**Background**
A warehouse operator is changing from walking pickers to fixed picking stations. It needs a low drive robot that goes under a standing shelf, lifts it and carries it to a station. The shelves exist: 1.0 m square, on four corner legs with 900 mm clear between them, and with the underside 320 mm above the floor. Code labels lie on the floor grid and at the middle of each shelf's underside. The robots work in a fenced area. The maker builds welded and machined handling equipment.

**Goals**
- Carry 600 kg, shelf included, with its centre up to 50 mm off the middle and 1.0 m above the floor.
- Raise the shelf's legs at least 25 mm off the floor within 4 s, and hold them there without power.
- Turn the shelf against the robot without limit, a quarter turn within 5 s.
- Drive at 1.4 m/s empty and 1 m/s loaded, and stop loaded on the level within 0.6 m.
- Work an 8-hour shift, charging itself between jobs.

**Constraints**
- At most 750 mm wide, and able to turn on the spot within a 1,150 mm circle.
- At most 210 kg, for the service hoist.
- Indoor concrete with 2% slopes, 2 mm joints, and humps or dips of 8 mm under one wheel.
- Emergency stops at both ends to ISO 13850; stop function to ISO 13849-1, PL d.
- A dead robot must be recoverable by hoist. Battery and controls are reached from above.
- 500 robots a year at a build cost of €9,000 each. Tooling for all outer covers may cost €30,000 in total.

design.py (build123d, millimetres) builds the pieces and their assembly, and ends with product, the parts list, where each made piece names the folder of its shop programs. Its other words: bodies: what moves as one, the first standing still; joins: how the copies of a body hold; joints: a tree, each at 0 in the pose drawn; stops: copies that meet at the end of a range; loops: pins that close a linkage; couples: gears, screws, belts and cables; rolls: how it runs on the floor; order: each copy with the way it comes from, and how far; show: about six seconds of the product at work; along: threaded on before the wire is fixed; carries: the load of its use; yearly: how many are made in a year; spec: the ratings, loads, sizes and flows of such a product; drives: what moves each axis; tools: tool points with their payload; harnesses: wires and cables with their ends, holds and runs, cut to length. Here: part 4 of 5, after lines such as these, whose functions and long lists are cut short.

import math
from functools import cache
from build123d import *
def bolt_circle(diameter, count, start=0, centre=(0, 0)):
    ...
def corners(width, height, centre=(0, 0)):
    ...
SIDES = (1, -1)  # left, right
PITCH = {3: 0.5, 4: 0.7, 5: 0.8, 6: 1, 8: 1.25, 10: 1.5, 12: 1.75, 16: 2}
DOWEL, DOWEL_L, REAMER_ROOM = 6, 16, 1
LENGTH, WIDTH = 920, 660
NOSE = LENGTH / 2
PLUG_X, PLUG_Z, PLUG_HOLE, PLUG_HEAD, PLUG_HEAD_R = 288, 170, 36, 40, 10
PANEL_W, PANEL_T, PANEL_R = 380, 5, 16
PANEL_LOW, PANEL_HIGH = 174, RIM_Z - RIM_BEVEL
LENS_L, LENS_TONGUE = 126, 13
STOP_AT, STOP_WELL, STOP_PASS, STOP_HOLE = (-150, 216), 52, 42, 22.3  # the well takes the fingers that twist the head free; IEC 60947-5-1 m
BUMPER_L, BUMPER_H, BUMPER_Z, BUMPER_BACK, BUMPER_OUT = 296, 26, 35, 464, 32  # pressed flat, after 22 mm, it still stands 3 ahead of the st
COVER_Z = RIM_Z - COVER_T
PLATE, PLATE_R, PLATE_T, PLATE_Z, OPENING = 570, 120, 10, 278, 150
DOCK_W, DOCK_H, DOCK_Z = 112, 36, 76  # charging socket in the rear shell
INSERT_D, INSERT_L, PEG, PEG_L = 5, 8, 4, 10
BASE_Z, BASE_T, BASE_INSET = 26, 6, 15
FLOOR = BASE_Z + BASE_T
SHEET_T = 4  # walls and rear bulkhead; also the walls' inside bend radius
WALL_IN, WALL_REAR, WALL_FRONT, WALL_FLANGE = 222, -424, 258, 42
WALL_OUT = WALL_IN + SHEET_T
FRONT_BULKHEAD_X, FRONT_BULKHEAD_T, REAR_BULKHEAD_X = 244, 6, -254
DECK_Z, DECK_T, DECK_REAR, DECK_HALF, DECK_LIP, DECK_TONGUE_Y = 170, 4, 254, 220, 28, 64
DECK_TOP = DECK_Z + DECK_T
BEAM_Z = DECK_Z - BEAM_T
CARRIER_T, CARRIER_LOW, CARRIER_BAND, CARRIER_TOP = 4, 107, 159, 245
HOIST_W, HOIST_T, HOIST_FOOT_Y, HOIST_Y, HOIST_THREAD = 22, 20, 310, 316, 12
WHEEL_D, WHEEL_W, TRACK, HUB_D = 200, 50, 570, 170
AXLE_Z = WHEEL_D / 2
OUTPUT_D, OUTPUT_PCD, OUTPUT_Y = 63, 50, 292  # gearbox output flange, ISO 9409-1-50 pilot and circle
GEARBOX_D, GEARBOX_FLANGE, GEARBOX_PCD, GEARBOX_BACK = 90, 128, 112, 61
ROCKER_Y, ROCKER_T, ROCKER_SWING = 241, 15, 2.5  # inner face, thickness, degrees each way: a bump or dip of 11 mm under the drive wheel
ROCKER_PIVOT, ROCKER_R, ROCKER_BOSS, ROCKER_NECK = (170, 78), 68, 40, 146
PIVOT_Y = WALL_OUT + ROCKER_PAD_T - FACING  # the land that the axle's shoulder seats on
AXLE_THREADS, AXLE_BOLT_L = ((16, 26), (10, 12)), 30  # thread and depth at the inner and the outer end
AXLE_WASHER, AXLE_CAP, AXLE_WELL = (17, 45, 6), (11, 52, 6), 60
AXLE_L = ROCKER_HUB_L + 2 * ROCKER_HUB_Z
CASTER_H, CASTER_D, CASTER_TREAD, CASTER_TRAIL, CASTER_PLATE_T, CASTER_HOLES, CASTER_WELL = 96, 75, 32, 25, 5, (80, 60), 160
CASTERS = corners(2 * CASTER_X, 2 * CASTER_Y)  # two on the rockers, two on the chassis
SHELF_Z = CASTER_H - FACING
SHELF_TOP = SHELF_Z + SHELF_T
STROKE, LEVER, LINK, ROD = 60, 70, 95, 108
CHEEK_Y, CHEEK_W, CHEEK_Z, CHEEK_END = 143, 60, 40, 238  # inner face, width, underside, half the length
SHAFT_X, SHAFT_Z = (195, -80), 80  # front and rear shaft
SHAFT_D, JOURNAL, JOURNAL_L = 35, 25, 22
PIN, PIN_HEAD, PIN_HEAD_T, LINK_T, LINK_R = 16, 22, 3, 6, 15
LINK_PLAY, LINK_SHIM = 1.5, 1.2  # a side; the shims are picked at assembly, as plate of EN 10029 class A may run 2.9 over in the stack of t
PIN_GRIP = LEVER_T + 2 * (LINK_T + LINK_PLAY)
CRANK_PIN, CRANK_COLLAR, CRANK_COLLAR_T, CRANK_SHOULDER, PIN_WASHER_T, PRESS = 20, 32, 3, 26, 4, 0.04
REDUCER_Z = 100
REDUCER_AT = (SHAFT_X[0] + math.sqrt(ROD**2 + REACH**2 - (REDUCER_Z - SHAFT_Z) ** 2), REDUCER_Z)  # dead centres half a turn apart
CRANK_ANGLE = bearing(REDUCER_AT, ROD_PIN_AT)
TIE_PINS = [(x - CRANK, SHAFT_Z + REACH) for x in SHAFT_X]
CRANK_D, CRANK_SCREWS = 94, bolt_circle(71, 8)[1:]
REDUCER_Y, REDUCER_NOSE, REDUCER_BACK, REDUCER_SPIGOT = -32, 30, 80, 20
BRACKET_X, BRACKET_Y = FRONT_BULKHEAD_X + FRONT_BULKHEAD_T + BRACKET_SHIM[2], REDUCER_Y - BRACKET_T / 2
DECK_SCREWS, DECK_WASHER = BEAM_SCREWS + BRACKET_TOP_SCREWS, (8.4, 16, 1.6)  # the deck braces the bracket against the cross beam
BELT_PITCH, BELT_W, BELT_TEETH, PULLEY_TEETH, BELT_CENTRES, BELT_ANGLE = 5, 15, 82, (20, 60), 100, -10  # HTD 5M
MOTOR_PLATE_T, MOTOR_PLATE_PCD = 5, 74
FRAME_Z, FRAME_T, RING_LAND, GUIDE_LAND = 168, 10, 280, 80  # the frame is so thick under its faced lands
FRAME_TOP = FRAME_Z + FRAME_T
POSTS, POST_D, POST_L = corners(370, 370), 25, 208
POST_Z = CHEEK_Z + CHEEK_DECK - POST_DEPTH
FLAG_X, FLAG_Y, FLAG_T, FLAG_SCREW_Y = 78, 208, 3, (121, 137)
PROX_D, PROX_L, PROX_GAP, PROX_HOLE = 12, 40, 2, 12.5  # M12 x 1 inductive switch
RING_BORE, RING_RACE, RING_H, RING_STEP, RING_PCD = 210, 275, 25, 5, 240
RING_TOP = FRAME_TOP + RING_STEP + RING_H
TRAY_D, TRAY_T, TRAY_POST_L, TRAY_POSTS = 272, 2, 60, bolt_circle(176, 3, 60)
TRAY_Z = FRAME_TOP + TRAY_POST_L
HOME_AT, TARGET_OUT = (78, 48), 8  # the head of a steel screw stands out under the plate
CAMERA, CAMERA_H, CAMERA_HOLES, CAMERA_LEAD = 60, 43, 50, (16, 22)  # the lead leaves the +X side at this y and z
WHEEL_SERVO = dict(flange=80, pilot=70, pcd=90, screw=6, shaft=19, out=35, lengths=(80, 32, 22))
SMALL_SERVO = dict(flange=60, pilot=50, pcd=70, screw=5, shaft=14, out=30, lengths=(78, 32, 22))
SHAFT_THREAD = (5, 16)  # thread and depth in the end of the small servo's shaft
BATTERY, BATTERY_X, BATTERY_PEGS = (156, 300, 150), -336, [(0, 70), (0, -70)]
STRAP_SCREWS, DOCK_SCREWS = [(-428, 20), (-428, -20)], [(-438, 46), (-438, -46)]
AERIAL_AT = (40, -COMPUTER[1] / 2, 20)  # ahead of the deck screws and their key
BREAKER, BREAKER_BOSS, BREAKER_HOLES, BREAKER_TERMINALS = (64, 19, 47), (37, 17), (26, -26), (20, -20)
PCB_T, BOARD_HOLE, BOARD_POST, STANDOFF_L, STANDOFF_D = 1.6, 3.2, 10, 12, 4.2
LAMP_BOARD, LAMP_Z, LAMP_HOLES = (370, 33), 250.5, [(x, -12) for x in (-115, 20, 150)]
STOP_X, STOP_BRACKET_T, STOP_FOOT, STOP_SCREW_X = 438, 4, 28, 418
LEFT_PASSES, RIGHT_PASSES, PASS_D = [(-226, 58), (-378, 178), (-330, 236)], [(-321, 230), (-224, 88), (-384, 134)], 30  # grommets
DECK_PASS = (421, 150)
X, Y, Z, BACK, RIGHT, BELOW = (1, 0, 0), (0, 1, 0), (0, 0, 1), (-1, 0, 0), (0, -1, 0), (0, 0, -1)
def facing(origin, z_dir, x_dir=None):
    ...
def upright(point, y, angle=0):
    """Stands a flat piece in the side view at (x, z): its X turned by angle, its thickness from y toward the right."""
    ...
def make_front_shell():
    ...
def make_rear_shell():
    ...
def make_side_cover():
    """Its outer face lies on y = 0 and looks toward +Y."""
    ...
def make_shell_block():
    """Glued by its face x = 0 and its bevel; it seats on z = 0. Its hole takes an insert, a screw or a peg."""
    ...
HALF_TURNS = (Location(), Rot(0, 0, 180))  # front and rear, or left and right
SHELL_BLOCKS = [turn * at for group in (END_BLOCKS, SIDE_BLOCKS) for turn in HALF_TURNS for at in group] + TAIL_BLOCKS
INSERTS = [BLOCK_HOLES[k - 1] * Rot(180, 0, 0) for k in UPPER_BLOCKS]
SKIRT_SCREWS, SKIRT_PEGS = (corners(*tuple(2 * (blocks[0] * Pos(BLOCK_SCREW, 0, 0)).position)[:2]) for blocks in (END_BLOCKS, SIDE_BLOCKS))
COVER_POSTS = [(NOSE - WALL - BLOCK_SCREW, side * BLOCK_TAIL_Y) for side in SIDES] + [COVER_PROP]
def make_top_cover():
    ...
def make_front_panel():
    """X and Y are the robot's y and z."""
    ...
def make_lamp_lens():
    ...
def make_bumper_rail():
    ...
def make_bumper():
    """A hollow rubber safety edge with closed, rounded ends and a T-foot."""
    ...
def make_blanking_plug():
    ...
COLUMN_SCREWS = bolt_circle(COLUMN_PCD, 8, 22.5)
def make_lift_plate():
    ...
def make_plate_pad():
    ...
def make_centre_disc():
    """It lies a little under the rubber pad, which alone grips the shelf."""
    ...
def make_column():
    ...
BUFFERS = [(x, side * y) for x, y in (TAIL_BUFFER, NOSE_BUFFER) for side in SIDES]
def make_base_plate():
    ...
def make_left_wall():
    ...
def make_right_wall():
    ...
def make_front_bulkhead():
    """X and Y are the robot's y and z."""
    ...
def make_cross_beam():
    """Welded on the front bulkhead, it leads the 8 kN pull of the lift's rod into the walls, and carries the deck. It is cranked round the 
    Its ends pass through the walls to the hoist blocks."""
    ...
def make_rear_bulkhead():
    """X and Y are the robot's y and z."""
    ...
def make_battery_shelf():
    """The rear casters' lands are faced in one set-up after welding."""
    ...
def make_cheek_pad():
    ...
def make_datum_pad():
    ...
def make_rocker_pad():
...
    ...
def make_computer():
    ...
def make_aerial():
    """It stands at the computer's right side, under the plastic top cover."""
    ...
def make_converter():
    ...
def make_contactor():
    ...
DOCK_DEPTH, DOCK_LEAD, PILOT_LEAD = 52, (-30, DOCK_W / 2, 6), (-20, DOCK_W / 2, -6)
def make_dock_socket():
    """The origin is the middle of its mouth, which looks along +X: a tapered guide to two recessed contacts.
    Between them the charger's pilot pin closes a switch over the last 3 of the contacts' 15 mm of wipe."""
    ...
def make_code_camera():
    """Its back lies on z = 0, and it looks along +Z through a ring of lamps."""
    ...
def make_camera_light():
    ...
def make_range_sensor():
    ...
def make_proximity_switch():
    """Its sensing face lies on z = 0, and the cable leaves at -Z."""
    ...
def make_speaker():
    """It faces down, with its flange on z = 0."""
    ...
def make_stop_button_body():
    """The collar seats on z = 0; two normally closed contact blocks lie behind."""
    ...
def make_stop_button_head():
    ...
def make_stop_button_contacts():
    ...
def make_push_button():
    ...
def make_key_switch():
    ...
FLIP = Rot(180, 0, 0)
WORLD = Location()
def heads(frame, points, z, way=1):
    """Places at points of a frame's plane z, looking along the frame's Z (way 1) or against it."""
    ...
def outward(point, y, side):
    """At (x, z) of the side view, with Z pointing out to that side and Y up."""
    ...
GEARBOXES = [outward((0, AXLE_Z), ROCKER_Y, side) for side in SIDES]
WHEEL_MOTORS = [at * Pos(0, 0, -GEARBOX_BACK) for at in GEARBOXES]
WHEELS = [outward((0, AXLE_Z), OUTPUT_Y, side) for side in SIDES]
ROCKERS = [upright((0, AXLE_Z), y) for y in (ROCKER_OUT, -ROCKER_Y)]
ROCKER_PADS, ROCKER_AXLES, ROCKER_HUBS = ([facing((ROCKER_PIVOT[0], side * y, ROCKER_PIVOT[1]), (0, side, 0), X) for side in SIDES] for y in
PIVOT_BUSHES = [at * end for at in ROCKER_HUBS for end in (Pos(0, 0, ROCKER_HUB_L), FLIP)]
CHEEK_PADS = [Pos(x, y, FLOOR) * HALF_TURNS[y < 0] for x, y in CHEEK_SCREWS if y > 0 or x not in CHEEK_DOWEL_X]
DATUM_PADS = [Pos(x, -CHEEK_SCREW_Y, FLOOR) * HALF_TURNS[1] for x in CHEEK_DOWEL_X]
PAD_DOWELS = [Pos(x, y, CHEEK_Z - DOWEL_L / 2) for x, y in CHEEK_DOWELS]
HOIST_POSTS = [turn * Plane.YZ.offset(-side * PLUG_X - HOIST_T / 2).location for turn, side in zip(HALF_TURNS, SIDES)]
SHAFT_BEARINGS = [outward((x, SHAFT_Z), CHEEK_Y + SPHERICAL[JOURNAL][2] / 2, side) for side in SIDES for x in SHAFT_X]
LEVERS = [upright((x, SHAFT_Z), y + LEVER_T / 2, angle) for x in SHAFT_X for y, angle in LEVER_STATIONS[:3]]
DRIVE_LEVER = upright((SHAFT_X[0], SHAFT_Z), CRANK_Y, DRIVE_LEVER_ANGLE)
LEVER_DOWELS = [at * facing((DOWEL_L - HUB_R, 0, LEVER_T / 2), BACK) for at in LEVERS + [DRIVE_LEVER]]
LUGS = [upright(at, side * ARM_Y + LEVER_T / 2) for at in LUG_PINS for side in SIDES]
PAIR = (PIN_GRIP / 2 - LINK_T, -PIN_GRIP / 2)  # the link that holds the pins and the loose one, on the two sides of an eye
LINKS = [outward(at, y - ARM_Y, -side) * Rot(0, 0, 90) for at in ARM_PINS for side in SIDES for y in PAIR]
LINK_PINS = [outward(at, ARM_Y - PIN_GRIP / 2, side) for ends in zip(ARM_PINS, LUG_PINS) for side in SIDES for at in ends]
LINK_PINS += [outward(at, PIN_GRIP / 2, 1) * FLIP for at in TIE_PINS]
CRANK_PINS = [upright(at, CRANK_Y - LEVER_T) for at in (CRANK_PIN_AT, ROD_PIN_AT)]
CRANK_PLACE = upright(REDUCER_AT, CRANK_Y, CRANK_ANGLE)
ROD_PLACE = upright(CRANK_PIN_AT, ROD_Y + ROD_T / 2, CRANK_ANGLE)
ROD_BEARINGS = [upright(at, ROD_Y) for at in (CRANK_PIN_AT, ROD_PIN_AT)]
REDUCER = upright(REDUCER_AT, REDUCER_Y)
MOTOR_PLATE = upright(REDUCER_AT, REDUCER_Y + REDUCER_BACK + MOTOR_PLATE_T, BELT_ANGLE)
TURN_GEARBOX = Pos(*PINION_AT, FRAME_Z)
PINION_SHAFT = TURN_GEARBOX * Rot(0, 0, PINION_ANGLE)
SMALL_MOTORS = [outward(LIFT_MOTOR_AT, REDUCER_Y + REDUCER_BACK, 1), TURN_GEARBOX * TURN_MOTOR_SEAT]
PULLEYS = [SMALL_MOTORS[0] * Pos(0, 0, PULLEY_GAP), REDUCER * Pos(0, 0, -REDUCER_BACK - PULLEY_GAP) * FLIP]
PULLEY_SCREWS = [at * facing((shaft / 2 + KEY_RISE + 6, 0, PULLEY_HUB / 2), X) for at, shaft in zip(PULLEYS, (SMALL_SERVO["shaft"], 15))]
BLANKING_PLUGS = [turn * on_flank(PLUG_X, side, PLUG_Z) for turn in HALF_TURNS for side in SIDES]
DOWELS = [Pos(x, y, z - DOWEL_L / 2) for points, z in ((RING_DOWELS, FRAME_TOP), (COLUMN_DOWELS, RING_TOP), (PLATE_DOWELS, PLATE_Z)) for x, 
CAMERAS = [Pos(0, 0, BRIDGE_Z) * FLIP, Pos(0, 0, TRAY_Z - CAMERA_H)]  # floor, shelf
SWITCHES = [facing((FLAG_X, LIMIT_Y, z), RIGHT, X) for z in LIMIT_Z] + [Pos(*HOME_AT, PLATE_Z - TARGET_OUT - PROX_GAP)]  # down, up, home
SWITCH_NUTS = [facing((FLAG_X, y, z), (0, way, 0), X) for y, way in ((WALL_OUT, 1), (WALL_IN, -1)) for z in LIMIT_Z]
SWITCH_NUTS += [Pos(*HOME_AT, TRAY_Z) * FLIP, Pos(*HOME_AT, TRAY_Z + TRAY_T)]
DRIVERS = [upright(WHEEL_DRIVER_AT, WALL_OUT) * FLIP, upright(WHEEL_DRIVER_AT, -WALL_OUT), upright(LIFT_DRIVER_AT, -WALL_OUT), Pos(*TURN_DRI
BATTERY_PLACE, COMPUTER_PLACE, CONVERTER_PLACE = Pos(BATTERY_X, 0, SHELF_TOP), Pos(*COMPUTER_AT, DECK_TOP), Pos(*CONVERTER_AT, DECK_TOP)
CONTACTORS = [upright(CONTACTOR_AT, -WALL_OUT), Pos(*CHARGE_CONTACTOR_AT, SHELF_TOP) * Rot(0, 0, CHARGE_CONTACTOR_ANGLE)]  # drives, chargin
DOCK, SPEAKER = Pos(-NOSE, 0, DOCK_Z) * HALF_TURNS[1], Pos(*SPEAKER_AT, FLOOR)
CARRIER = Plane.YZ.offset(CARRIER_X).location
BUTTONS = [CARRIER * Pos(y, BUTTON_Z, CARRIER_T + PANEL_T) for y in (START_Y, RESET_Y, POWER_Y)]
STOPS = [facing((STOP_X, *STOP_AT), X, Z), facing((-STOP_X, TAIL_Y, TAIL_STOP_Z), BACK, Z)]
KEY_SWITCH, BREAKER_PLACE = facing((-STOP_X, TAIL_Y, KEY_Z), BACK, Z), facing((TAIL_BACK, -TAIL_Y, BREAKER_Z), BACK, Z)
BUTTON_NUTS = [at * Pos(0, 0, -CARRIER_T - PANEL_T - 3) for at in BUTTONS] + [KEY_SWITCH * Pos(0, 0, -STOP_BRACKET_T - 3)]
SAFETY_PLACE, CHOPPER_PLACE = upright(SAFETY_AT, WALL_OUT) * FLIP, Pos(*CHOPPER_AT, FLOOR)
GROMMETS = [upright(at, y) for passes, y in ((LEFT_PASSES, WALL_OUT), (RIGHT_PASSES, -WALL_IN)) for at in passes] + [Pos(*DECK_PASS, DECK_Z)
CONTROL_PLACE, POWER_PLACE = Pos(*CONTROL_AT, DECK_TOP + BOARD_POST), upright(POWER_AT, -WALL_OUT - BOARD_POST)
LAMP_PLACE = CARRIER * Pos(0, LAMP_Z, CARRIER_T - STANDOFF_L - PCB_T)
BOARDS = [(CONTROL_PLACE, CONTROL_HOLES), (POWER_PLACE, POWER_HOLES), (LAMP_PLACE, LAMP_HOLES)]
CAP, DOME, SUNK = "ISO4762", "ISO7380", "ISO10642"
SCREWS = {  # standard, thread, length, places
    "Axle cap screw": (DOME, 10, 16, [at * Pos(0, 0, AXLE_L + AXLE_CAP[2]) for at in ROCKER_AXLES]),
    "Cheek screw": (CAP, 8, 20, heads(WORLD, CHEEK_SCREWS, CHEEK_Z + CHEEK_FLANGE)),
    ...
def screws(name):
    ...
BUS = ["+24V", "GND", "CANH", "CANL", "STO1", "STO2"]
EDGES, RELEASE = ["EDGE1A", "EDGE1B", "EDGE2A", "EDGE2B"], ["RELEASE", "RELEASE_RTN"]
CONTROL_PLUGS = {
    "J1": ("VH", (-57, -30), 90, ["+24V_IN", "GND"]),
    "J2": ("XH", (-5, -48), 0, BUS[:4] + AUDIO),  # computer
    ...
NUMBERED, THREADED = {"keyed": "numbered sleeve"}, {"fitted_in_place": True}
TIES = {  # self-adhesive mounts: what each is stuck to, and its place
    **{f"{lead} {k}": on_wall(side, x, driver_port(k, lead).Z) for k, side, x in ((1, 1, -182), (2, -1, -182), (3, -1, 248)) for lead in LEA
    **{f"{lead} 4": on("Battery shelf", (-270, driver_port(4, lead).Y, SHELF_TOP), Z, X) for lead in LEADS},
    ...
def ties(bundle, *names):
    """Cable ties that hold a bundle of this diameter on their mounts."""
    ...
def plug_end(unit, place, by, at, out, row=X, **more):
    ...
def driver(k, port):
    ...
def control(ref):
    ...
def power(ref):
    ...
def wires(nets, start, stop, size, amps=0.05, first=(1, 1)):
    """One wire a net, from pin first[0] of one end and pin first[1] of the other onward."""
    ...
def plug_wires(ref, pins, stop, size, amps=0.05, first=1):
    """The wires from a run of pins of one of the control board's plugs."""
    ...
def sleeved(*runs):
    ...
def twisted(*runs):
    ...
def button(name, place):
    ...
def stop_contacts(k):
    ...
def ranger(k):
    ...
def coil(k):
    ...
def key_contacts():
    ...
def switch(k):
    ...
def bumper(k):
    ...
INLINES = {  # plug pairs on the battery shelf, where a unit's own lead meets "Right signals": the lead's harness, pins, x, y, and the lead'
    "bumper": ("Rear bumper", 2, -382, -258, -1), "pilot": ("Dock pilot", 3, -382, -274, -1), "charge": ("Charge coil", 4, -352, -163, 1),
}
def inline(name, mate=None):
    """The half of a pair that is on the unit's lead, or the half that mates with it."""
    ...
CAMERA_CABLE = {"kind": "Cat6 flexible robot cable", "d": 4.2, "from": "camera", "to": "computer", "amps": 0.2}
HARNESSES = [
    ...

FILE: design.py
    {"name": "Right signals", "after": "Tail screw-3",
     "ends": {"J1": control("J1"), "J3": control("J3"), "J11": control("J11"), "converter": plug_end("Converter-1", CONVERTER_PLACE, *CONVERTER_PORTS["out"]),
              "lift in": driver(3, "bus in"), "lift out": driver(3, "bus out"), "wheel": driver(2, "bus in"), "release": driver(2, "release"), "precharge": power("J11"),
              "contactor": coil(1), "range": ranger(7), **{name: inline(name, f"{harness}.plug") for name, (harness, *_) in INLINES.items()}},
     "holds": ({"fork": {"at": [-215, -302, 122], "along": X}, "tail": {"at": [-384, -WALL_IN, 134], "along": Y}}
               | ties(9.4, "deck 1", "deck 2", "deck 3") | ties(9, *[f"right {k}" for k in (1, 3, 4, 5)]) | ties(7.4, "right 2", "right 6")),
     "runs": [["J1", 75, [280, 130, 212], [268, 124, 192], "deck 1"], ["J3", 95, [280, 152, 214], [266, 135, 192], "deck 1"], ["J11", 120, [280, 184, 210], [266, 150, 190], "deck 1"],
              ["deck 3", 100, [275, -140, 200], [295, -143, 226], "converter"],
              *sleeved(["deck 1", 95, [266, 62, 195], "deck 2", 140, [266, -25, 197], "deck 3", 180, [276, -195, 206], [272, -230, 232], "right 1"],
                       ["right 3", 85, "right 4", 110, [-50, -262, 220], "right 5", 160, [-140, -298, 138], "fork"]),
              ["right 1", 110, [204, -262, 236], [182, -280, 220], "lift in"], ["right 1", 90, "right 2", 90, "right 3"], ["lift out", 150, [150, -282, 200], [134, -266, 230], "right 3"],
              ["right 4", 110, [-60, -252, 234], [-80, -268, 230], "precharge"], ["fork", 90, [-250, -298, 146], "wheel"], ["fork", 80, [-250, -296, 128], "release"],
              *sleeved(["fork", 105, [-262, -284, 120], "right 6"]), ["right 6", 175, [-365, -268, 140], [-410, -250, 175], [-412, -242, 196], "contactor"],
              ["right 6", 65, "bumper"], ["right 6", 60, "pilot"], ["right 6", 115, [-360, -266, 126], [-382, -246, 134], "tail"],
              ["tail", 85, [-384, -202, 150], [-392, -184, 164], "range"], ["tail", 80, [-386, -190, 116], [-378, -168, 111], "charge"]],
     "wires": (plug_wires("J1", (1, 2), "converter", "AWG20", 4) + plug_wires("J3", (1, 6), "lift in", "AWG22", 1.1) + wires(BUS, "lift out", "wheel", "AWG22", 0.6)
               + plug_wires("J3", (7, 10), "contactor", "AWG22", 0.2) + plug_wires("J3", (11, 12), "precharge", "AWG22") + plug_wires("J3", (13, 14), "bumper", "AWG22")
               + plug_wires("J3", (15, 16), "release", "AWG22") + plug_wires("J11", (1, 3), "range", "AWG26")
               + plug_wires("J11", (4, 5), "pilot", "AWG24", 0.2) + plug_wires("J11", (6, 9), "charge", "AWG24", 0.2))},
    {"name": "Rear bumper", "after": "Tail screw-3",
     "ends": {"plug": inline("bumper") | THREADED, "bumper": bumper(2)},
     "holds": ties(3.2, "rear 1"),
     "runs": [["plug", 130, [-428, -236, 112], [-430, -200, 94], "rear 1", 110, [-416, -134, 74], [-428, -132, 44], "bumper"]],
     "wires": wires(EDGES[2:], "plug", "bumper", "AWG22")},
    {"name": "Dock pilot", "after": "Tail screw-3",
     "ends": {"plug": inline("pilot"), "dock": plug_end("Dock socket-1", DOCK, "lead", PILOT_LEAD, Y)},
     "holds": ties(3, "rear 2"),
     "runs": [["plug", 195, [-426, -250, 114], [-436, -200, 100], [-428, -155, 86], "rear 2", 75, [-425, -90, 78], "dock"]],
     "wires": wires(CONTROL_PLUGS["J11"][3][3:5], "plug", "dock", "AWG24", 0.2)},
    {"name": "Charge coil", "after": "Tail screw-3",
     "ends": {"plug": inline("charge"), "coil": coil(2)},
     "runs": [["plug", 44, "coil"]],
     "wires": wires(CONTROL_PLUGS["J11"][3][5:], "plug", "coil", "AWG24", 0.2)},
    {"name": "Left signals", "after": "Tail screw-1",
     "ends": {"J4": control("J4"), "J10": control("J10"), "wheel": driver(1, "bus in"), "release": driver(1, "release"), "down": switch(1), "up": switch(2),
              "speaker": plug_end("Speaker-1", SPEAKER, "lead", (-22.5, 0, 25), BACK, Y), "stop": stop_contacts(2), "key": key_contacts(), "range": ranger(6)},
     "holds": {"fork": {"at": [-332, 204, 232], "along": Y}} | ties(9.4, "left 1", "left 2") | ties(8.2, "left 3", "left 4") | ties(6.4, "left 5") | ties(5.6, "left 6"),
     "runs": [*sleeved(["J4", 160, [316, 204, 238], [272, 236, 246], "left 1", 100, "left 2", 150, [78, 236, 230], "left 3", 120, "left 4", 90, "left 5"],
                       ["J10", 165, [308, 192, 246], [270, 232, 255], "left 1"], ["left 4", 155, "left 6", 100, [-318, 244, 236], [-330, 224, 236], "fork"]),
              ["left 2", 105, [102, 254, 228], [84, 266, 204], "down"], ["left 2", 85, [104, 254, 250], [86, 266, 252], "up"],
              ["left 5", 150, [-236, 258, 190], [-250, 288, 145], "wheel"], ["left 5", 120, [-240, 256, 196], [-258, 282, 174], "release"],
              ["left 5", 200, [-222, 256, 180], [-212, 290, 100], [-212, 282, 64], "speaker"],
              ["fork", 70, [-352, 182, 232], "stop"], ["fork", 105, [-352, 184, 202], "key"], ["fork", 135, [-354, 186, 196], [-390, 180, 160], "range"]],
     "wires": (plug_wires("J4", (1, 6), "wheel", "AWG22", 1.1) + plug_wires("J4", (7, 9), "down", "AWG22") + plug_wires("J4", (10, 12), "up", "AWG22")
               + plug_wires("J4", (13, 14), "speaker", "AWG22", 0.6) + plug_wires("J4", (15, 16), "release", "AWG22")
               + [wire for k in (1, 2) for wire in plug_wires("J10", (k, k), "stop", "AWG22", first=2 * k - 1) + wires([f"LOOP{k}"], "stop", "key", "AWG22", first=(2 * k, k))]
               + plug_wires("J10", (3, 6), "key", "AWG22", first=3) + plug_wires("J10", (7, 9), "range", "AWG26"))},
    *[{"name": f"Safety {port}", "after": "Deck screw-1",
       "ends": {ref: control(ref), port: plug_end("Safety controller-1", SAFETY_PLACE, *SAFETY_PORTS[port])},
       "runs": sleeved([ref, *way, port]),
       "wires": wires(CONTROL_PLUGS[ref][3], ref, port, "AWG22", amps)}
      for ref, port, amps, way in (("J12", "inputs", 0.05, [170, [342, 220, 222], [290, 242, 218]]), ("J13", "outputs", 0.4, [195, [310, 222, 210], [262, 266, 198], [216, 282, 192]]))],
    {"name": "Turn bus", "after": "Board screw-5",
     "ends": {"wheel": driver(1, "bus out"), "turn": driver(4, "bus in") | NUMBERED},
     "runs": twisted(["wheel", 200, [-312, 282, 172], [-365, 252, 182], [-371, 222, 179], [-350, 202, 168], "turn"]),
     "wires": wires(BUS, "wheel", "turn", "AWG22", 0.6)},
    {"name": "Battery bus", "after": "Strap screw-1",
     "ends": {"turn": driver(4, "bus out") | NUMBERED, "battery": plug_end("Battery-1", BATTERY_PLACE, *BATTERY_PORTS["bus"])},
     "runs": twisted(["turn", 140, [-356, 168, 180], [-310, 176, 214], "battery"]),
     "wires": wires(BUS[:4], "turn", "battery", "AWG22")},
    {"name": "Computer", "after": "Board screw-1",
     "ends": {"J2": control("J2"), "computer": plug_end("Computer-1", COMPUTER_PLACE, *COMPUTER_PORTS["control"])},
     "runs": twisted(["J2", 110, [346, 100, 236], [352, 78, 254], "computer"]),
     "wires": plug_wires("J2", (1, 6), "computer", "AWG22", 1)},
    {"name": "Lamps", "after": "Board screw-1",
     "ends": {"J6": control("J6"), "lamps": {"board": "Lamp board-1", "ref": "J1"}},
     "runs": [["J6", 90, [396, 188, 234], "lamps"]],
     "wires": plug_wires("J6", (1, 4), "lamps", "AWG22")},
    {"name": "Buttons", "after": "Board screw-1",
     "ends": {"J5": control("J5"), "start": button("Red button-1", BUTTONS[0]), "reset": button("Red button-2", BUTTONS[1]), "power": button("Power button-1", BUTTONS[2]),
              "converter": plug_end("Converter-1", CONVERTER_PLACE, *CONVERTER_PORTS["on"]), "stop": stop_contacts(1)},
     "holds": ties(5.6, "panel 1", "panel 2"),
     "runs": [["J5", 75, [394, 96, 218], "panel 1", 85, "panel 2"], ["power", 33, "panel 2"], ["panel 2", 36, "reset"], ["panel 2", 80, [408, -66, 218], "start"],
              ["panel 2", 165, [396, -75, 212], [364, -125, 222], "stop"], ["panel 2", 140, [396, -70, 202], [355, -100, 194], "converter"]],
     "wires": (plug_wires("J5", (1, 4), "stop", "AWG22") + plug_wires("J5", (5, 6), "reset", "AWG22") + plug_wires("J5", (7, 8), "start", "AWG22")
               + wires(["ON1", "ON2"], "power", "converter", "AWG22"))},
    {"name": "Front sensors", "after": "Deck screw-1",
     "ends": {"J7": control("J7") | THREADED, **{f"range {k}": ranger(k) for k in range(1, 6)}},
     "holds": {"fork": {"at": [*DECK_PASS, 196], "along": Z}} | ties(3.4, "sensors 1", "sensors 2", "sensors 3") | ties(5.4, "sensors 4"),
     "runs": [["range 5", 75, [420, -215, 140], "sensors 1", 120, "sensors 2", 120, "sensors 3", 145, [432, 126, 150], [*DECK_PASS, DECK_Z], "fork"], ["sensors 4", 60, [*DECK_PASS, DECK_Z], "fork"],
              ["range 3", 70, [426, -100, 142], "sensors 2"], ["range 2", 70, [426, 12, 140], "sensors 3"], ["range 1", 85, [426, 124, 128], [440, 154, 124], "sensors 4"],
              ["range 4", 105, [420, 215, 128], [442, 170, 124], "sensors 4"], ["fork", 65, [420, 153, 218], "J7"]],
     "wires": [wire for k in range(1, 6) for wire in plug_wires("J7", (3 * k - 2, 3 * k), f"range {k}", "AWG26")]},
    {"name": "Front bumper", "after": "Deck screw-1",
     "ends": {"J8": control("J8") | THREADED, "bumper": bumper(1)},
     "holds": ties(3.2, "sensors 5"),
     "runs": [["bumper", 130, [434, 138, 46], [444, 178, 90], "sensors 5", 150, [434, 168, 152], [DECK_PASS[0] + 6, DECK_PASS[1], DECK_Z], [424, 138, 212], "J8"]],
     "wires": plug_wires("J8", (1, 2), "bumper", "AWG22")},
    {"name": "Floor camera", "after": "Bridge screw-1",
     "ends": {"camera": plug_end("Code camera-1", CAMERAS[0], "lead", (CAMERA / 2, *CAMERA_LEAD), X, Y),
              "computer": plug_end("Computer-1", COMPUTER_PLACE, *COMPUTER_PORTS["floor camera"], after="Deck screw-1")},
     "holds": ties(4.2, "floor 1", "floor 2"),
     "runs": [["camera", 145, [66, -18, 92], [98, -24, 50], "floor 1", 150, [222, -26, 46], "floor 2", 125, [239, -25, 170], [260, -21, 184], "computer"]],
     "cables": [CAMERA_CABLE]},
    {"name": "Shelf camera", "after": "Deck screw-1",
     "ends": {"camera": plug_end("Code camera-2", CAMERAS[1], "lead", (CAMERA / 2, *CAMERA_LEAD), X, Y), "home": switch(3), "J9": control("J9"),
              "computer": plug_end("Computer-1", COMPUTER_PLACE, *COMPUTER_PORTS["shelf camera"])},
     "holds": ties(6, "shelf 1", "shelf 2"),
     "runs": [["camera", 140, [62, 16, 204], [86, 24, 168], "shelf 1"], ["home", 120, [80, 40, 180], [98, 34, 162], "shelf 1"],
              *sleeved(["shelf 1", 145, [175, 82, 160], "shelf 2"]), ["shelf 2", 38, "computer"], ["shelf 2", 105, [282, 84, 186], [298, 96, 210], "J9"]],
     "wires": plug_wires("J9", (1, 3), "home", "AWG24 flex"),
     "cables": [CAMERA_CABLE]},
]


if __name__ == "__main__":
    assembly = Compound(children=[
        Pos(0, 0, BASE_Z) * make_base_plate(),  # Base plate-1
        upright((0, 0), WALL_OUT) * make_left_wall(),  # Left wall-1
        upright((0, 0), -WALL_OUT) * make_right_wall(),  # Right wall-1
        Plane.YZ.offset(FRONT_BULKHEAD_X).location * make_front_bulkhead(),  # Front bulkhead-1
        Pos(0, 0, BEAM_Z) * make_cross_beam(),  # Cross beam-1
        Plane.YZ.offset(REAR_BULKHEAD_X).location * make_rear_bulkhead(),  # Rear bulkhead-1
        Pos(0, 0, SHELF_Z) * make_battery_shelf(),  # Battery shelf-1
        *[at * make_cheek_pad() for at in CHEEK_PADS],  # Cheek pad
        *[at * make_datum_pad() for at in DATUM_PADS],  # Datum pad
        *[at * make_rocker_pad() for at in ROCKER_PADS],  # Rocker pad
        *[at * make_hoist_post() for at in HOIST_POSTS],  # Hoist post
        *[Pos(PLUG_X, side * HOIST_Y, PLUG_Z) * turn * make_hoist_block() for turn, side in zip(HALF_TURNS, SIDES)],  # Hoist block
        *[at * make_dowel() for at in PAD_DOWELS],  # Pad dowel
        *[Pos(x, y, BASE_Z) * make_dowel(PEG, PEG_L) for x, y in SKIRT_PEGS],  # Skirt peg
        *[Pos(x, y, FLOOR) * make_rubber_buffer() for x, y in BUFFERS],  # Rubber buffer
        *[at * make_rocker_axle() for at in ROCKER_AXLES],  # Rocker axle
        *[at * FLIP * make_axle_washer() for at in ROCKER_PADS],  # Axle washer
        *[at * FLIP * Pos(0, 0, AXLE_WASHER[2]) * make_axle_bolt() for at in ROCKER_PADS],  # Axle bolt
        *[at * Pos(0, 0, AXLE_L) * make_axle_cap() for at in ROCKER_AXLES],  # Axle cap
        *[at * make_rocker() for at in ROCKERS],  # Rocker
        *[at * make_rocker_hub() for at in ROCKER_HUBS],  # Rocker hub
        *[at * make_pivot_bush() for at in PIVOT_BUSHES],  # Pivot bush
        *[Pos(*at, CASTER_H) * make_caster_pad() for at in CASTERS[:2]],  # Caster pad
        *[Pos(*at) * make_caster_plate() for at in CASTERS],  # Caster plate
        *[Pos(*at) * make_caster_fork() for at in CASTERS],  # Caster fork
        *[Pos(*at) * make_caster_wheels() for at in CASTERS],  # Caster wheels
        *[at * make_wheel_gearbox_housing() for at in GEARBOXES],  # Wheel gearbox housing
        *[at * make_wheel_gearbox_input() for at in WHEEL_MOTORS],  # Wheel gearbox input
        *[at * make_wheel_gearbox_output() for at in GEARBOXES],  # Wheel gearbox output
        *[at * make_wheel_motor_stator() for at in WHEEL_MOTORS],  # Wheel motor stator
        *[at * make_wheel_motor_rotor() for at in WHEEL_MOTORS],  # Wheel motor rotor
        *[at * make_wheel_motor_brake() for at in WHEEL_MOTORS],  # Wheel motor brake
        *[at * make_wheel_motor_encoder() for at in WHEEL_MOTORS],  # Wheel motor encoder
        *[at * make_wheel_hub() for at in WHEELS],  # Wheel hub
        *[at * make_tyre() for at in WHEELS],  # Tyre
        WORLD * make_left_mudguard(),  # Left mudguard-1
        WORLD * make_right_mudguard(),  # Right mudguard-1
        Pos(0, CHEEK_Y, CHEEK_Z) * make_left_cheek(),  # Left cheek-1
        Pos(0, -CHEEK_Y, CHEEK_Z) * make_right_cheek(),  # Right cheek-1
        *[at * make_bearing_race(JOURNAL) for at in SHAFT_BEARINGS],  # Shaft bearing outer ring
        *[at * make_bearing_ball(JOURNAL) for at in SHAFT_BEARINGS],  # Shaft bearing inner ring
        *[upright((x, SHAFT_Z), 0) * make_lift_shaft() for x in SHAFT_X],  # Lift shaft
        *[at * make_lever() for at in LEVERS + [DRIVE_LEVER]],  # Lever
        *[at * make_dowel() for at in LEVER_DOWELS],  # Lever dowel
        *[at * make_eye_bush() for at in [lever * Pos(LEVER, 0) for lever in LEVERS] + LUGS],  # Eye bush
        *[at * make_lift_link() for at in LINKS],  # Lift link
        *[outward(TIE_PINS[0], y, 1) * make_tie_rod() for y in PAIR],  # Tie rod
        *[at * make_link_pin() for at in LINK_PINS],  # Link pin
        *[at * Pos(0, 0, z) * make_link_shim() for z in (LINK_T, PIN_GRIP - LINK_T - LINK_SHIM) for at in LINK_PINS],  # Link shim
        *[at * Pos(0, 0, PIN_GRIP) * make_circlip(PIN) for at in LINK_PINS],  # Link circlip
        CRANK_PLACE * make_crank(),  # Crank-1
        CRANK_PINS[1] * make_crank_pin(),  # Crank pin-1
        DRIVE_LEVER * Pos(LEVER, 0, -PIN_WASHER_T) * make_crank_pin_washer(),  # Crank pin washer-1
        *[at * Pos(0, 0, ROD_GRIP) * make_circlip(CRANK_PIN) for at in CRANK_PINS],  # Crank circlip
        ROD_PLACE * make_connecting_rod(),  # Connecting rod-1
        *[at * make_bearing_race(CRANK_PIN) for at in ROD_BEARINGS],  # Rod bearing outer ring
        *[at * make_bearing_ball(CRANK_PIN) for at in ROD_BEARINGS],  # Rod bearing inner ring
        REDUCER * make_reducer_bracket(),  # Reducer bracket-1
        facing((BRACKET_X, BRACKET_Y, REDUCER_Z), BACK, Y) * make_bracket_shim(),  # Bracket shim-1
        REDUCER * make_lift_reducer_housing(),  # Lift reducer housing-1
        REDUCER * make_lift_reducer_input(),  # Lift reducer input-1
        REDUCER * Rot(0, 0, CRANK_ANGLE) * make_lift_reducer_output(),  # Lift reducer output-1
        MOTOR_PLATE * make_motor_plate(),  # Motor plate-1
        *[at * make_small_motor_stator() for at in SMALL_MOTORS],  # Small motor stator
        *[at * make_small_motor_rotor() for at in SMALL_MOTORS],  # Small motor rotor
        *[at * make_small_motor_brake() for at in SMALL_MOTORS],  # Small motor brake
        *[at * make_small_motor_encoder() for at in SMALL_MOTORS],  # Small motor encoder
        *[at * make_nut(5, 8, 4.7) for at in heads(SMALL_MOTORS[0], SMALL_SERVO_SCREWS, MOTOR_PLATE_T)],  # Motor nut
        PULLEYS[0] * make_motor_pulley(),  # Motor pulley-1
        PULLEYS[1] * make_reducer_pulley(),  # Reducer pulley-1
        *[at * make_set_screw(4, 6) for at in PULLEY_SCREWS],  # Pulley set screw
        upright(REDUCER_AT, BELT_Y, BELT_ANGLE) * make_lift_belt(),  # Lift belt-1
        *[Pos(x, y, POST_Z) * make_guide_post() for x, y in POSTS],  # Guide post
        Pos(0, 0, FRAME_Z) * make_lift_frame(),  # Lift frame-1
        *[at * make_frame_lug() for at in LUGS],  # Frame lug
        *[Pos(x, y, FRAME_TOP) * make_ball_bush() for x, y in POSTS],  # Ball bush
        Pos(FLAG_X, 0, FRAME_Z) * make_limit_flag(),  # Limit flag-1
        TURN_GEARBOX * make_turn_gearbox_housing(),  # Turn gearbox housing-1
        SMALL_MOTORS[1] * make_turn_gearbox_input(),  # Turn gearbox input-1
        PINION_SHAFT * make_turn_gearbox_output(),  # Turn gearbox output-1
        PINION_SHAFT * Pos(0, 0, PINION_Z) * make_pinion(),  # Pinion-1
        PINION_SHAFT * Pos(0, 0, PINION_SEAT) * make_pinion_washer(),  # Pinion washer-1
        Pos(0, 0, FRAME_TOP) * make_slewing_inner_ring(),  # Slewing inner ring-1
        Pos(0, 0, FRAME_TOP) * make_slewing_gear_ring(),  # Slewing gear ring-1
        *[at * make_dowel() for at in DOWELS],  # Dowel
        Pos(0, 0, RING_TOP) * make_column(),  # Column-1
        Pos(0, 0, PLATE_Z) * make_lift_plate(),  # Lift plate-1
        Pos(*HOME_AT, PLATE_Z) * FLIP * make_screw(CAP, 8, 8),  # Home target-1
        Pos(0, 0, PLATE_Z + PLATE_T) * make_plate_pad(),  # Plate pad-1
        Pos(0, 0, PLATE_Z + PLATE_T) * make_centre_disc(),  # Centre disc-1
        *[Pos(x, y, FRAME_TOP) * make_standoff(6, 10, TRAY_POST_L, 10) for x, y in TRAY_POSTS],  # Tray standoff
        Pos(0, 0, TRAY_Z) * make_camera_tray(),  # Camera tray-1
        Pos(0, 0, FLOOR) * make_camera_bridge(),  # Camera bridge-1
        *[at * make_code_camera() for at in CAMERAS],  # Code camera
        *[at * make_camera_light() for at in CAMERAS],  # Camera light
        *[at * make_proximity_switch() for at in SWITCHES],  # Proximity switch
        *[at * make_nut(PROX_D, 17, 4) for at in SWITCH_NUTS],  # Switch nut
        Pos(0, 0, DECK_Z) * make_deck(),  # Deck-1
        *[Pos(x, y, DECK_TOP) * make_cover_post() for x, y in COVER_POSTS],  # Cover post
        CARRIER * make_panel_carrier(),  # Panel carrier-1
        CARRIER * Pos(0, 0, CARRIER_T) * make_front_panel(),  # Front panel-1
        Pos(NOSE, 0, PANEL_HIGH) * make_lamp_lens(),  # Green lens-1
        *[Pos(NOSE, side * (PANEL_W - LENS_L) / 2, PANEL_HIGH) * make_lamp_lens() for side in SIDES],  # Smoked lens
        *[at * make_range_sensor() for at in RANGERS + TAIL_RANGERS],  # Range sensor

        *[at * make_push_button() for at in BUTTONS[:2]],  # Red button
        BUTTONS[2] * make_push_button(),  # Power button-1
        KEY_SWITCH * make_key_switch(),  # Key switch-1
        *[at * make_nut(16, 18, 3) for at in BUTTON_NUTS],  # Button nut
        Pos(STOP_X, STOP_AT[0], DECK_TOP) * make_stop_bracket(),  # Stop bracket-1
        WORLD * make_left_tail_bracket(),  # Left tail bracket-1
        WORLD * make_right_tail_bracket(),  # Right tail bracket-1
        *[at * make_stop_button_body() for at in STOPS],  # Stop button body
        *[at * make_stop_button_head() for at in STOPS],  # Stop button head
        *[at * Pos(0, 0, -STOP_BRACKET_T - 6) * make_nut(22, 27, 6) for at in STOPS],  # Stop button nut
        *[at * make_stop_button_contacts() for at in STOPS],  # Stop button contacts
        BREAKER_PLACE * make_main_breaker(),  # Main breaker-1
        SAFETY_PLACE * make_safety_controller(),  # Safety controller-1
        CHOPPER_PLACE * make_brake_chopper(),  # Brake chopper-1
        CONTROL_PLACE * make_control_board(),  # Control board-1
        POWER_PLACE * make_power_board(),  # Power board-1
        LAMP_PLACE * make_lamp_board(),  # Lamp board-1
        *[p * make_standoff(3, 5.5, BOARD_POST, 4) for at, holes in BOARDS[:2] for p in heads(at, holes, -BOARD_POST)],  # Board standoff
        *[at * make_clinch_standoff() for at in heads(LAMP_PLACE, LAMP_HOLES, PCB_T + STANDOFF_L, -1)],  # Clinch standoff
        COMPUTER_PLACE * make_computer(),  # Computer-1
        COMPUTER_PLACE * Pos(AERIAL_AT) * make_aerial(),  # Aerial-1
        CONVERTER_PLACE * make_converter(),  # Converter-1
        *[at * make_servo_driver() for at in DRIVERS],  # Servo driver
        *[at * make_contactor() for at in CONTACTORS],  # Contactor
        SPEAKER * make_speaker(),  # Speaker-1
        DOCK * make_dock_socket(),  # Dock socket-1
        BATTERY_PLACE * make_battery(),  # Battery-1
        Pos(BATTERY_X - BATTERY[0] / 2, 0, SHELF_TOP) * make_battery_strap(),  # Battery strap-1
        BATTERY_PLACE * Pos(0, 0, BATTERY[2]) * make_strap_pad(),  # Strap pad-1
        *[at * make_grommet(PASS_D, SHEET_T) for at in GROMMETS],  # Grommet
        *[at * make_tie_mount() for _, at in TIES.values()],  # Tie mount
        *[turn * Pos(BUMPER_BACK, 0, BUMPER_Z) * make_bumper_rail() for turn in HALF_TURNS],  # Bumper rail
        *[turn * Pos(BUMPER_BACK, 0, BUMPER_Z) * make_bumper() for turn in HALF_TURNS],  # Bumper
        WORLD * make_front_shell(),  # Front shell-1
        HALF_TURNS[1] * make_rear_shell(),  # Rear shell-1
        *[turn * Pos(0, WIDTH / 2, 0) * make_side_cover() for turn in HALF_TURNS],  # Side cover
        *[at * make_blanking_plug() for at in BLANKING_PLUGS],  # Blanking plug
        *[at * make_shell_block() for at in SHELL_BLOCKS],  # Shell block
        *[at * make_insert() for at in INSERTS],  # Insert
        *[turn * Pos(0, 0, COVER_Z) * make_top_cover() for turn in HALF_TURNS],  # Top cover
        *screws("Axle cap screw"),  # Axle cap screw
        *screws("Cheek screw"),  # Cheek screw
        *screws("Bracket screw"),  # Bracket screw
        *screws("Bulkhead screw"),  # Bulkhead screw
        *screws("Gearbox screw"),  # Gearbox screw
        *screws("Wheel motor screw"),  # Wheel motor screw
        *screws("Wheel screw"),  # Wheel screw
        *screws("Caster screw"),  # Caster screw
        *screws("Reducer screw"),  # Reducer screw
        *screws("Crank screw"),  # Crank screw
        *screws("Crank pin screw"),  # Crank pin screw
        *screws("Motor plate screw"),  # Motor plate screw
        *screws("Small motor screw"),  # Small motor screw
        *screws("Hand drive screw"),  # Hand drive screw
        *screws("Ball bush screw"),  # Ball bush screw
        *screws("Flag screw"),  # Flag screw
        *screws("Turn gearbox screw"),  # Turn gearbox screw
        *screws("Pinion screw"),  # Pinion screw
        *screws("Ring screw"),  # Ring screw
        *screws("Column screw"),  # Column screw
        *screws("Plate screw"),  # Plate screw
        *screws("Tray screw"),  # Tray screw
        *screws("Camera screw"),  # Camera screw
        *screws("Bridge screw"),  # Bridge screw
        *screws("Speaker screw"),  # Speaker screw
        *screws("Mudguard screw"),  # Mudguard screw
        *screws("Rail screw"),  # Rail screw
        *[at * make_deck_washer() for at in heads(WORLD, DECK_SCREWS, DECK_TOP)],  # Deck washer
        *screws("Deck screw"),  # Deck screw
        *screws("Deck unit screw"),  # Deck unit screw
        *screws("Stop bracket screw"),  # Stop bracket screw
        *screws("Cover post screw"),  # Cover post screw
        *screws("Carrier screw"),  # Carrier screw
        *screws("Sensor screw"),  # Sensor screw
        *screws("Board screw"),  # Board screw
        *screws("Driver screw"),  # Driver screw
        *screws("Unit screw"),  # Unit screw
        *screws("Tail screw"),  # Tail screw
        *screws("Breaker screw"),  # Breaker screw
        *screws("Dock screw"),  # Dock screw
        *screws("Strap screw"),  # Strap screw
        *screws("Skirt screw"),  # Skirt screw
        *screws("Cover screw"),  # Cover screw
    ])


# ======== Pieces

ORANGE, FRAME_PAINT, BLACK_PAINT, ZINC = "#e8600f paint", "dark grey paint", "black paint", "zinc steel"
S235, S355, DC01 = "mild steel S235", "structural steel S355", "steel DC01"
MADE = [  # material, finish, pieces
    ("ABS", ORANGE, ["Front shell", "Rear shell", "Side cover"]),
    ("ABS", "black plastic", ["Top cover", "Shell block"]),
    ("ABS V0", "black plastic", ["Left mudguard", "Right mudguard"]),
    ("PC", "#101412 plastic", ["Front panel"]),
    (S355, FRAME_PAINT, ["Base plate", "Front bulkhead", "Cross beam", "Battery shelf", "Cheek pad", "Datum pad", "Rocker pad", "Hoist post", "Hoist block"]),
    (S235, FRAME_PAINT, ["Left wall", "Right wall", "Rear bulkhead"]),
    (S355, "#35506b paint", ["Rocker", "Rocker hub", "Caster pad", "Lift shaft", "Lever", "Lift frame", "Frame lug"]),
    (S355, ZINC, ["Lift link", "Tie rod", "Connecting rod"]),
    ("alloy steel 42CrMo4", "blackened steel", ["Crank"]),
    ("steel C45", "ground steel", ["Rocker axle"]),
    (S235, ZINC, ["Reducer bracket", "Motor plate", "Deck"]),
    (S235, BLACK_PAINT, ["Panel carrier", "Stop bracket", "Left tail bracket", "Right tail bracket"]),
    (DC01, ZINC, ["Battery strap", "Limit flag", "Bracket shim"]),
    (DC01, BLACK_PAINT, ["Camera bridge"]),
    ("case-hardening steel 16MnCr5", "ground steel", ["Link pin", "Crank pin", "Pinion"]),
    ("hardened shaft steel", "ground steel", ["Guide post"]),
    ("aluminium 6061-T6", "aluminium", ["Wheel hub", "Cover post", "Left cheek", "Right cheek"]),
    ("aluminium 6061-T6", "black anodised", ["Column", "Lift plate"]),
    ("aluminium 6063-T6", "black anodised", ["Bumper rail"]),
    ("aluminium 5052-H32", "black anodised", ["Camera tray"]),
    ("aluminium 5052-H32", "#a39b94 paint", ["Centre disc"]),
    ("rubber NBR", "#b8b0a8 rubber", ["Plate pad"]),
    ("FR4", "green plastic", ["Control board", "Power board", "Lamp board"]),
]


def bought(name, material, finish, grams, threads=()):
    return {"bought": name, "material": material, "finish": finish, "grams": grams, "threads": list(threads)}


def threads(d, points, z0, z1, male=False, pitch=None, frame=WORLD):
    ends = [[list((frame * Pos(x, y, z)).position) for z in (z0, z1)] for x, y in points]
    return [{"male": male, "d": d, "pitch": pitch or PITCH[d], "from": a, "to": b} for a, b in ends]


def servo_pieces(title, name, grams):
    looks = {"stator": ("aluminium", BLACK_PAINT), "rotor": ("steel", "ground steel"), "brake": ("steel", "grey paint"), "encoder": ("PA6", "black plastic")}
    return {f"{title} {part}": bought(name, *look, g) for (part, look), g in zip(looks.items(), grams)}


AXIS = [(0, 0)]
WHEEL_GEARBOX = "planetary gearbox 90 mm, 20:1, 120 Nm, flange output on paired taper roller bearings 5 kN, lip seal"
LIFT_REDUCER = "cycloidal reducer 133 mm, 100:1, 277 Nm rated at 10 rpm, 612 Nm peak, flange output on crossed roller bearing 9 kN, sealed"
TURN_REDUCER = "right-angle planetary gearbox 60 mm, 50:1, 30 Nm rated, 60 Nm peak, keyed 16 mm shaft, sealed"
SLEWING_RING = "four-point ball slewing bearing 210 x 381 x 30, sealed, 125 outside teeth of module 3"  # a bearing maker builds it to order
TWIN_CASTER = "twin-wheel swivel castor 75 x 32 polyurethane, plate 80 x 100, 96 high, 400 kg"
SHAFT_BEARING = "spherical plain bearing GE25, 25 x 42 x 20, PTFE lined, 51 kN"
ROD_BEARING = "spherical plain bearing GE20, 20 x 35 x 16, PTFE lined, 31 kN"
STOP_BUTTON = "mushroom emergency stop button 22 mm, low head 30, twist to release, 2 NC contacts 3 A"
CODE_CAMERA = "code-reading camera with ring light, Ethernet with 24 V power, 4 W"
COMPUTER_UNIT = "fanless navigation computer 24 V 15 W with Wi-Fi radio, CAN and two powered camera ports"
PIECES = {
    **{name: {"folder": name.lower().replace(" ", "_"), "material": material, "finish": finish} for material, finish, names in MADE for name in names},
    "Green lens": {"folder": "lamp_lens", "material": "PC", "finish": "#8cf0a0 plastic"},
    "Smoked lens": {"folder": "lamp_lens", "material": "PC", "finish": "#2a2e2a plastic"},
    **{name: {"bought": f"{standard} M{d}x{length}"} for name, (standard, d, length, _) in SCREWS.items()},
    **servo_pieces("Wheel motor", "servo motor 80 mm, 48 V 750 W 19 A, 2.4 Nm, 3000 rpm, with 24 V spring brake of 2 Nm and 17-bit encoder", (2000, 750, 600, 100)),
    **servo_pieces("Small motor", "servo motor 60 mm, 48 V 400 W 11 A, 1.27 Nm, 3000 rpm, shaft end tapped M5, with 24 V spring brake and 17-bit encoder", (1000, 400, 380, 70)),
    "Wheel gearbox housing": bought(WHEEL_GEARBOX, "steel", "grey paint", 2700, threads(8, bolt_circle(GEARBOX_PCD, 8, 22.5), 0, -9)
                                    + threads(6, bolt_circle(WHEEL_SERVO["pcd"], 4, 45), -GEARBOX_BACK, 14 - GEARBOX_BACK)),
    "Wheel gearbox input": bought(WHEEL_GEARBOX, "steel", "ground steel", 150),
    "Wheel gearbox output": bought(WHEEL_GEARBOX, "steel", "ground steel", 1450, threads(6, bolt_circle(OUTPUT_PCD, 8), GEARBOX_NOSE, GEARBOX_NOSE - 13)),
    "Lift reducer housing": bought(LIFT_REDUCER, "steel", "grey paint", 2800, threads(5, bolt_circle(MOTOR_PLATE_PCD, 4, 45 + BELT_ANGLE), -REDUCER_BACK, 12 - REDUCER_BACK)),
    "Lift reducer input": bought(LIFT_REDUCER, "steel", "ground steel", 200),
    "Lift reducer output": bought(LIFT_REDUCER, "steel", "ground steel", 2600, threads(8, CRANK_SCREWS, REDUCER_NOSE, REDUCER_NOSE - 18)),
    "Turn gearbox housing": bought(TURN_REDUCER, "aluminium", "grey paint", 1400, threads(6, SMALL_SERVO_SCREWS, 0, -16) + threads(5, SMALL_SERVO_SCREWS, 0, 14, frame=TURN_MOTOR_SEAT)),
    "Turn gearbox input": bought(TURN_REDUCER, "steel", "ground steel", 150),
    "Turn gearbox output": bought(TURN_REDUCER, "steel", "ground steel", 300, threads(6, AXIS, PINION_SEAT - 0.5, PINION_SEAT - 17)),
    "Slewing inner ring": bought(SLEWING_RING, "bearing steel", "ground steel", 4700),
    "Slewing gear ring": bought(SLEWING_RING, "bearing steel", "blackened steel", 9700, threads(6, COLUMN_SCREWS, RING_STEP + RING_H, RING_STEP)),
    "Caster plate": bought(TWIN_CASTER, "steel", ZINC, 490),
    "Caster fork": bought(TWIN_CASTER, "steel", ZINC, 490),
    "Caster wheels": bought(TWIN_CASTER, "polyurethane on aluminium", "#3a3632 plastic", 700),
    "Tyre": bought("polyurethane tread 200 x 50 x 170 for bonding to a hub, 92 Shore A, 500 kg", "polyurethane", "#4a4038 plastic", 520),
    "Rubber buffer": bought("rubber stop buffer 25 x 20, 70 Shore A, one stud M6 x 8", "rubber", "black rubber", 20, threads(6, AXIS, 0, -8, True)),
    "Motor pulley": bought("timing pulley HTD 5M, 20 teeth, 15 mm belt, bore 14, keyway", "aluminium 6061", "aluminium", 40,
                           threads(4, AXIS, 9.3, 15, frame=facing((0, 0, PULLEY_HUB / 2), X))),
    "Reducer pulley": bought("timing pulley HTD 5M, 60 teeth, 15 mm belt, bore 15, keyway", "aluminium 6061", "aluminium", 390,
                             threads(4, AXIS, 9.8, 20, frame=facing((0, 0, PULLEY_HUB / 2), X))),
    "Lift belt": {**bought(f"timing belt HTD 5M, 15 wide, endless, {BELT_TEETH * BELT_PITCH} long, {BELT_TEETH} teeth", "rubber", "black rubber", 21), "flexible": True},
    "Pivot bush": bought("flanged composite bush 40 x 44 x 16, flange 53", "mild steel strip with sintered bronze and PTFE lining", "tin-plated steel", 42),
    "Eye bush": bought("wrapped composite bush 16 x 18 x 15", "mild steel strip with sintered bronze and PTFE lining", "tin-plated steel", 6),
    "Shaft bearing outer ring": bought(SHAFT_BEARING, "bearing steel", "ground steel", 57),
    "Shaft bearing inner ring": bought(SHAFT_BEARING, "bearing steel", "chrome", 61),
    "Rod bearing outer ring": bought(ROD_BEARING, "bearing steel", "ground steel", 31),
    "Rod bearing inner ring": bought(ROD_BEARING, "bearing steel", "chrome", 34),
    "Ball bush": bought("flanged linear ball bush LMF25UU, 25 x 40 x 59, 980 N", "bearing steel", "ground steel", 340),
    "Link shim": bought(f"shim washer DIN 988 16 x 22 x {LINK_SHIM}", "steel", "ground steel", 1.7),
    "Link circlip": bought("shaft circlip DIN 471 16 x 1, groove 15.2 x 1.1", "spring steel", "blackened spring steel", 0.8),
    "Crank circlip": bought("shaft circlip DIN 471 20 x 1.2, groove 19 x 1.3", "spring steel", "blackened spring steel", 1.3),
    "Axle washer": bought("hardened washer DIN 6340 17 x 45 x 6", "steel", "blackened steel", 64),
    "Axle cap": bought("ground shaft end washer 11 x 52 x 6", "steel", "ground steel", 95),
    "Axle bolt": {"bought": f"ISO4017 M{AXLE_THREADS[0][0]}x{AXLE_BOLT_L}"},
    "Crank pin washer": bought("hardened washer DIN 6340 10.5 x 28 x 4", "steel", "blackened steel", 16),
    "Deck washer": {"bought": "ISO7089 M8"},
    "Motor nut": {"bought": "ISO4032 M5"},
    "Pulley set screw": {"bought": "ISO4026 M4x6"},
    "Home target": {"bought": "ISO4762 M8x8"},
    "Pinion washer": bought("washer DIN 440 6.6 x 22 x 2", "steel", ZINC, 5),
    **{name: {"bought": f"ISO2338 {DOWEL}x{DOWEL_L}"} for name in ("Dowel", "Lever dowel", "Pad dowel")},
    "Skirt peg": {"bought": f"ISO2338 {PEG}x{PEG_L}"},
    "Insert": {"bought": f"INSERT M4x{INSERT_L}"},
    "Clinch standoff": {"bought": f"STANDOFF M3x{STANDOFF_L}"},
    "Tray standoff": bought("brass hexagon standoff M6, 60 long, with a 10 mm stud", "brass", "brass", 44,
                            threads(6, AXIS, 0, -10, True) + threads(6, AXIS, TRAY_POST_L, TRAY_POST_L - 13)),
    "Board standoff": bought("brass hexagon standoff M3, 10 long, with a 4 mm stud", "brass", "brass", 2,
                             threads(3, AXIS, 0, -4, True) + threads(3, AXIS, BOARD_POST, BOARD_POST - 7)),
    "Code camera": bought(CODE_CAMERA, "aluminium", BLACK_PAINT, 210, threads(3, corners(CAMERA_HOLES, CAMERA_HOLES), 0, CAMERA_H)),
    "Camera light": bought(CODE_CAMERA, "PC", "#50545a plastic", 10),
    "Proximity switch": bought("inductive proximity sensor M12 x 1, 4 mm range, PNP 24 V, with lead", "brass", "nickel", 25, threads(PROX_D, AXIS, -2, 4 - PROX_L, True, 1)),
    "Switch nut": bought("sensor lock nut M12 x 1, 17 across flats", "brass", "nickel", 4, threads(PROX_D, AXIS, 0, 4, pitch=1)),
    "Range sensor": bought("infrared range sensor 5 V 0.2 W, 0.1 to 3 m, analogue output 0 to 3 V", "ABS", "black plastic", 6),
    "Red button": bought("panel push button 16 mm, momentary, flush, 3 A", "aluminium", "#a02818 paint", 16, threads(16, AXIS, 0, -15, True, 1)),
    "Power button": bought("panel push button 16 mm, latching, flush, 3 A", "aluminium", "#2a1c18 paint", 16, threads(16, AXIS, 0, -15, True, 1)),
    "Key switch": bought("panel key switch 16 mm, two positions, two changeover contacts 3 A, key trapped when turned", "brass", "nickel", 30, threads(16, AXIS, 0, -15, True, 1)),
    "Button nut": bought("panel nut M16 x 1, 18 across flats", "brass", "nickel", 2.4, threads(16, AXIS, 0, 3, pitch=1)),
    "Stop button body": bought(STOP_BUTTON, "PA6", "black plastic", 14, threads(22, AXIS, -0.5, -13, True, 1.5)),
    "Stop button head": bought(STOP_BUTTON, "PA6", "#c0281e plastic", 9),
    "Stop button nut": bought(STOP_BUTTON, "PA6", "grey plastic", 4, threads(22, AXIS, 0, 6, pitch=1.5)),
    "Stop button contacts": bought(STOP_BUTTON, "PA6", "grey plastic", 28),
    "Computer": bought(COMPUTER_UNIT, "aluminium", "aluminium", 750),
    "Aerial": bought(COMPUTER_UNIT, "ABS", "black plastic", 12),
    "Converter": bought("DC-DC converter 36-72 V to 24 V, 100 W, with output current limit and remote on input", "aluminium", "aluminium", 300),
    "Servo driver": bought("servo driver 48 V, 20 A rated, 40 A peak, CANopen, with safe torque off, 24 V brake output and isolated brake release input", "aluminium", "#1f3f6e paint", 380),
    "Contactor": bought("sealed DC contactor 100 A 80 V, coil 24 V 5 W, with mirror contact", "PA6", "black plastic", 190),
    "Main breaker": bought("hydraulic-magnetic circuit breaker and main switch 70 A 80 V DC, one pole, clamp terminals", "PA6", "black plastic", 110,
                           threads(3, [(x, 0) for x in BREAKER_HOLES], 0, -6)),
    "Safety controller": bought("two-channel safety controller 24 V 3 W, PL e, with four pulsed inputs, two 8k2 edge inputs, four monitored outputs, one two-pole output and CAN", "PA6", "#e0c010 plastic", 180),
    "Brake chopper": bought("brake chopper with 3 ohm resistor, on at 60 V, 20 A for 2 s, with leads", "aluminium", "aluminium", 300),
    "Speaker": bought("loudspeaker 66 mm, 8 ohm, 5 W, M4 fixing", "steel", ZINC, 180),
    "Dock socket": bought("docking charge socket 60 V 30 A in a tapered guide, with pilot switch and leads", "PA6", "black plastic", 300,
                          threads(5, [(-x - NOSE, y) for x, y in DOCK_SCREWS], SHELF_Z - DOCK_Z, SHELF_Z - DOCK_Z - 11)),
    "Battery": bought("lithium iron phosphate battery pack 48 V 30 Ah, 90 A, with BMS protection, thermistors and fused charge port", "steel", "#24507a paint", 16000),
    "Strap pad": bought("self-adhesive soft polyurethane foam pad 120 x 60, 5 thick", "foam", "black rubber", 3),  # drawn as squeezed by 30%
    "Grommet": bought("rubber cable grommet 30 x 25 for 4 mm sheet", "rubber", "black rubber", 4),
    "Tie mount": bought("self-adhesive cable tie mount 19 x 19", "PA6", "white plastic", 0.8),
    "Bumper": bought("rubber safety edge 26 x 28 x 296, with 8k2 end resistor, T-foot, with lead", "rubber EPDM", "black rubber", 130),
    "Blanking plug": bought("hole plug 36 mm, flat square head 40, for a 3 mm panel", "PA6", ORANGE, 4),
}
PIECES["Cover screw"]["finish"] = "blackened steel"
PIECES["Small motor rotor"]["threads"] = threads(SHAFT_THREAD[0], AXIS, SMALL_SERVO["out"], SMALL_SERVO["out"] - SHAFT_THREAD[1])


# ======== Bodies, joins and joints


def copy(name, *numbers):
    return [f"{name}-{k}" for k in numbers]


def run(name, count, batch=1):
    """The names of one batch of count copies."""
    return copy(name, *range(count * (batch - 1) + 1, count * batch + 1))


def each(number, *names):
    return [f"{name}-{number}" for name in names]


def all_screws(name):
    return run(name, len(SCREWS[name][3]))


def servo_case(title, k):
    return each(k, f"{title} stator", f"{title} brake", f"{title} encoder")


def link_fittings(k):
    return run("Link pin", 2, k) + run("Link shim", 2, k) + run("Link shim", 2, k + 5) + run("Link circlip", 2, k)


def hinge(name, on, at, axis, **more):
    return {"name": name, "type": "hinge", "on": on, "moves": name, "at": list(at), "axis": list(axis), **more}


def spot(point, y):
    return [point[0], y, point[1]]


HANDS = list(zip((1, 2), ("left", "right"), SIDES))
ENDS = ("front", "rear")
QUARTERS = [(2 * e + k, f"{end} {hand}", e, side) for e, end in enumerate(ENDS) for k, hand, side in HANDS]

BODIES = {"chassis": ["Base plate-1"]}
JOINTS = []
for k, hand, side in HANDS:
    BODIES[f"{hand} rocker"] = (each(k, "Rocker", "Rocker hub", "Caster pad", "Caster plate", "Wheel gearbox housing") + servo_case("Wheel motor", k)
                                + run("Pivot bush", 2, k) + run("Caster screw", 4, k) + run("Gearbox screw", 8, k) + run("Wheel motor screw", 4, k))
    BODIES[f"{hand} wheel"] = each(k, "Wheel hub", "Tyre", "Wheel gearbox output") + run("Wheel screw", 8, k)
    BODIES[f"{hand} rotor"] = each(k, "Wheel motor rotor", "Wheel gearbox input")
    JOINTS += [
        hinge(f"{hand} rocker", "chassis", spot(ROCKER_PIVOT, side * (PIVOT_Y + AXLE_L / 2)), Y, range=[-ROCKER_SWING, ROCKER_SWING]),
        hinge(f"{hand} wheel", f"{hand} rocker", (0, side * TRACK / 2, AXLE_Z), Y),
        hinge(f"{hand} rotor", f"{hand} rocker", WHEEL_MOTORS[k - 1].position, Y),
    ]
for k, where, e, side in QUARTERS:
    x, y = CASTERS[k - 1]
    BODIES[f"{where} swivel"], BODIES[f"{where} caster"] = each(k, "Caster fork"), each(k, "Caster wheels")
    BODIES[f"{where} link"] = run("Lift link", 2, k) + link_fittings(k)
    JOINTS += [
        hinge(f"{where} swivel", "chassis" if e else f"{HANDS[k - 1][1]} rocker", (x, y, CASTER_H - 11), Z),
        hinge(f"{where} caster", f"{where} swivel", (x - CASTER_TRAIL, y, CASTER_D / 2), Y),
    ]
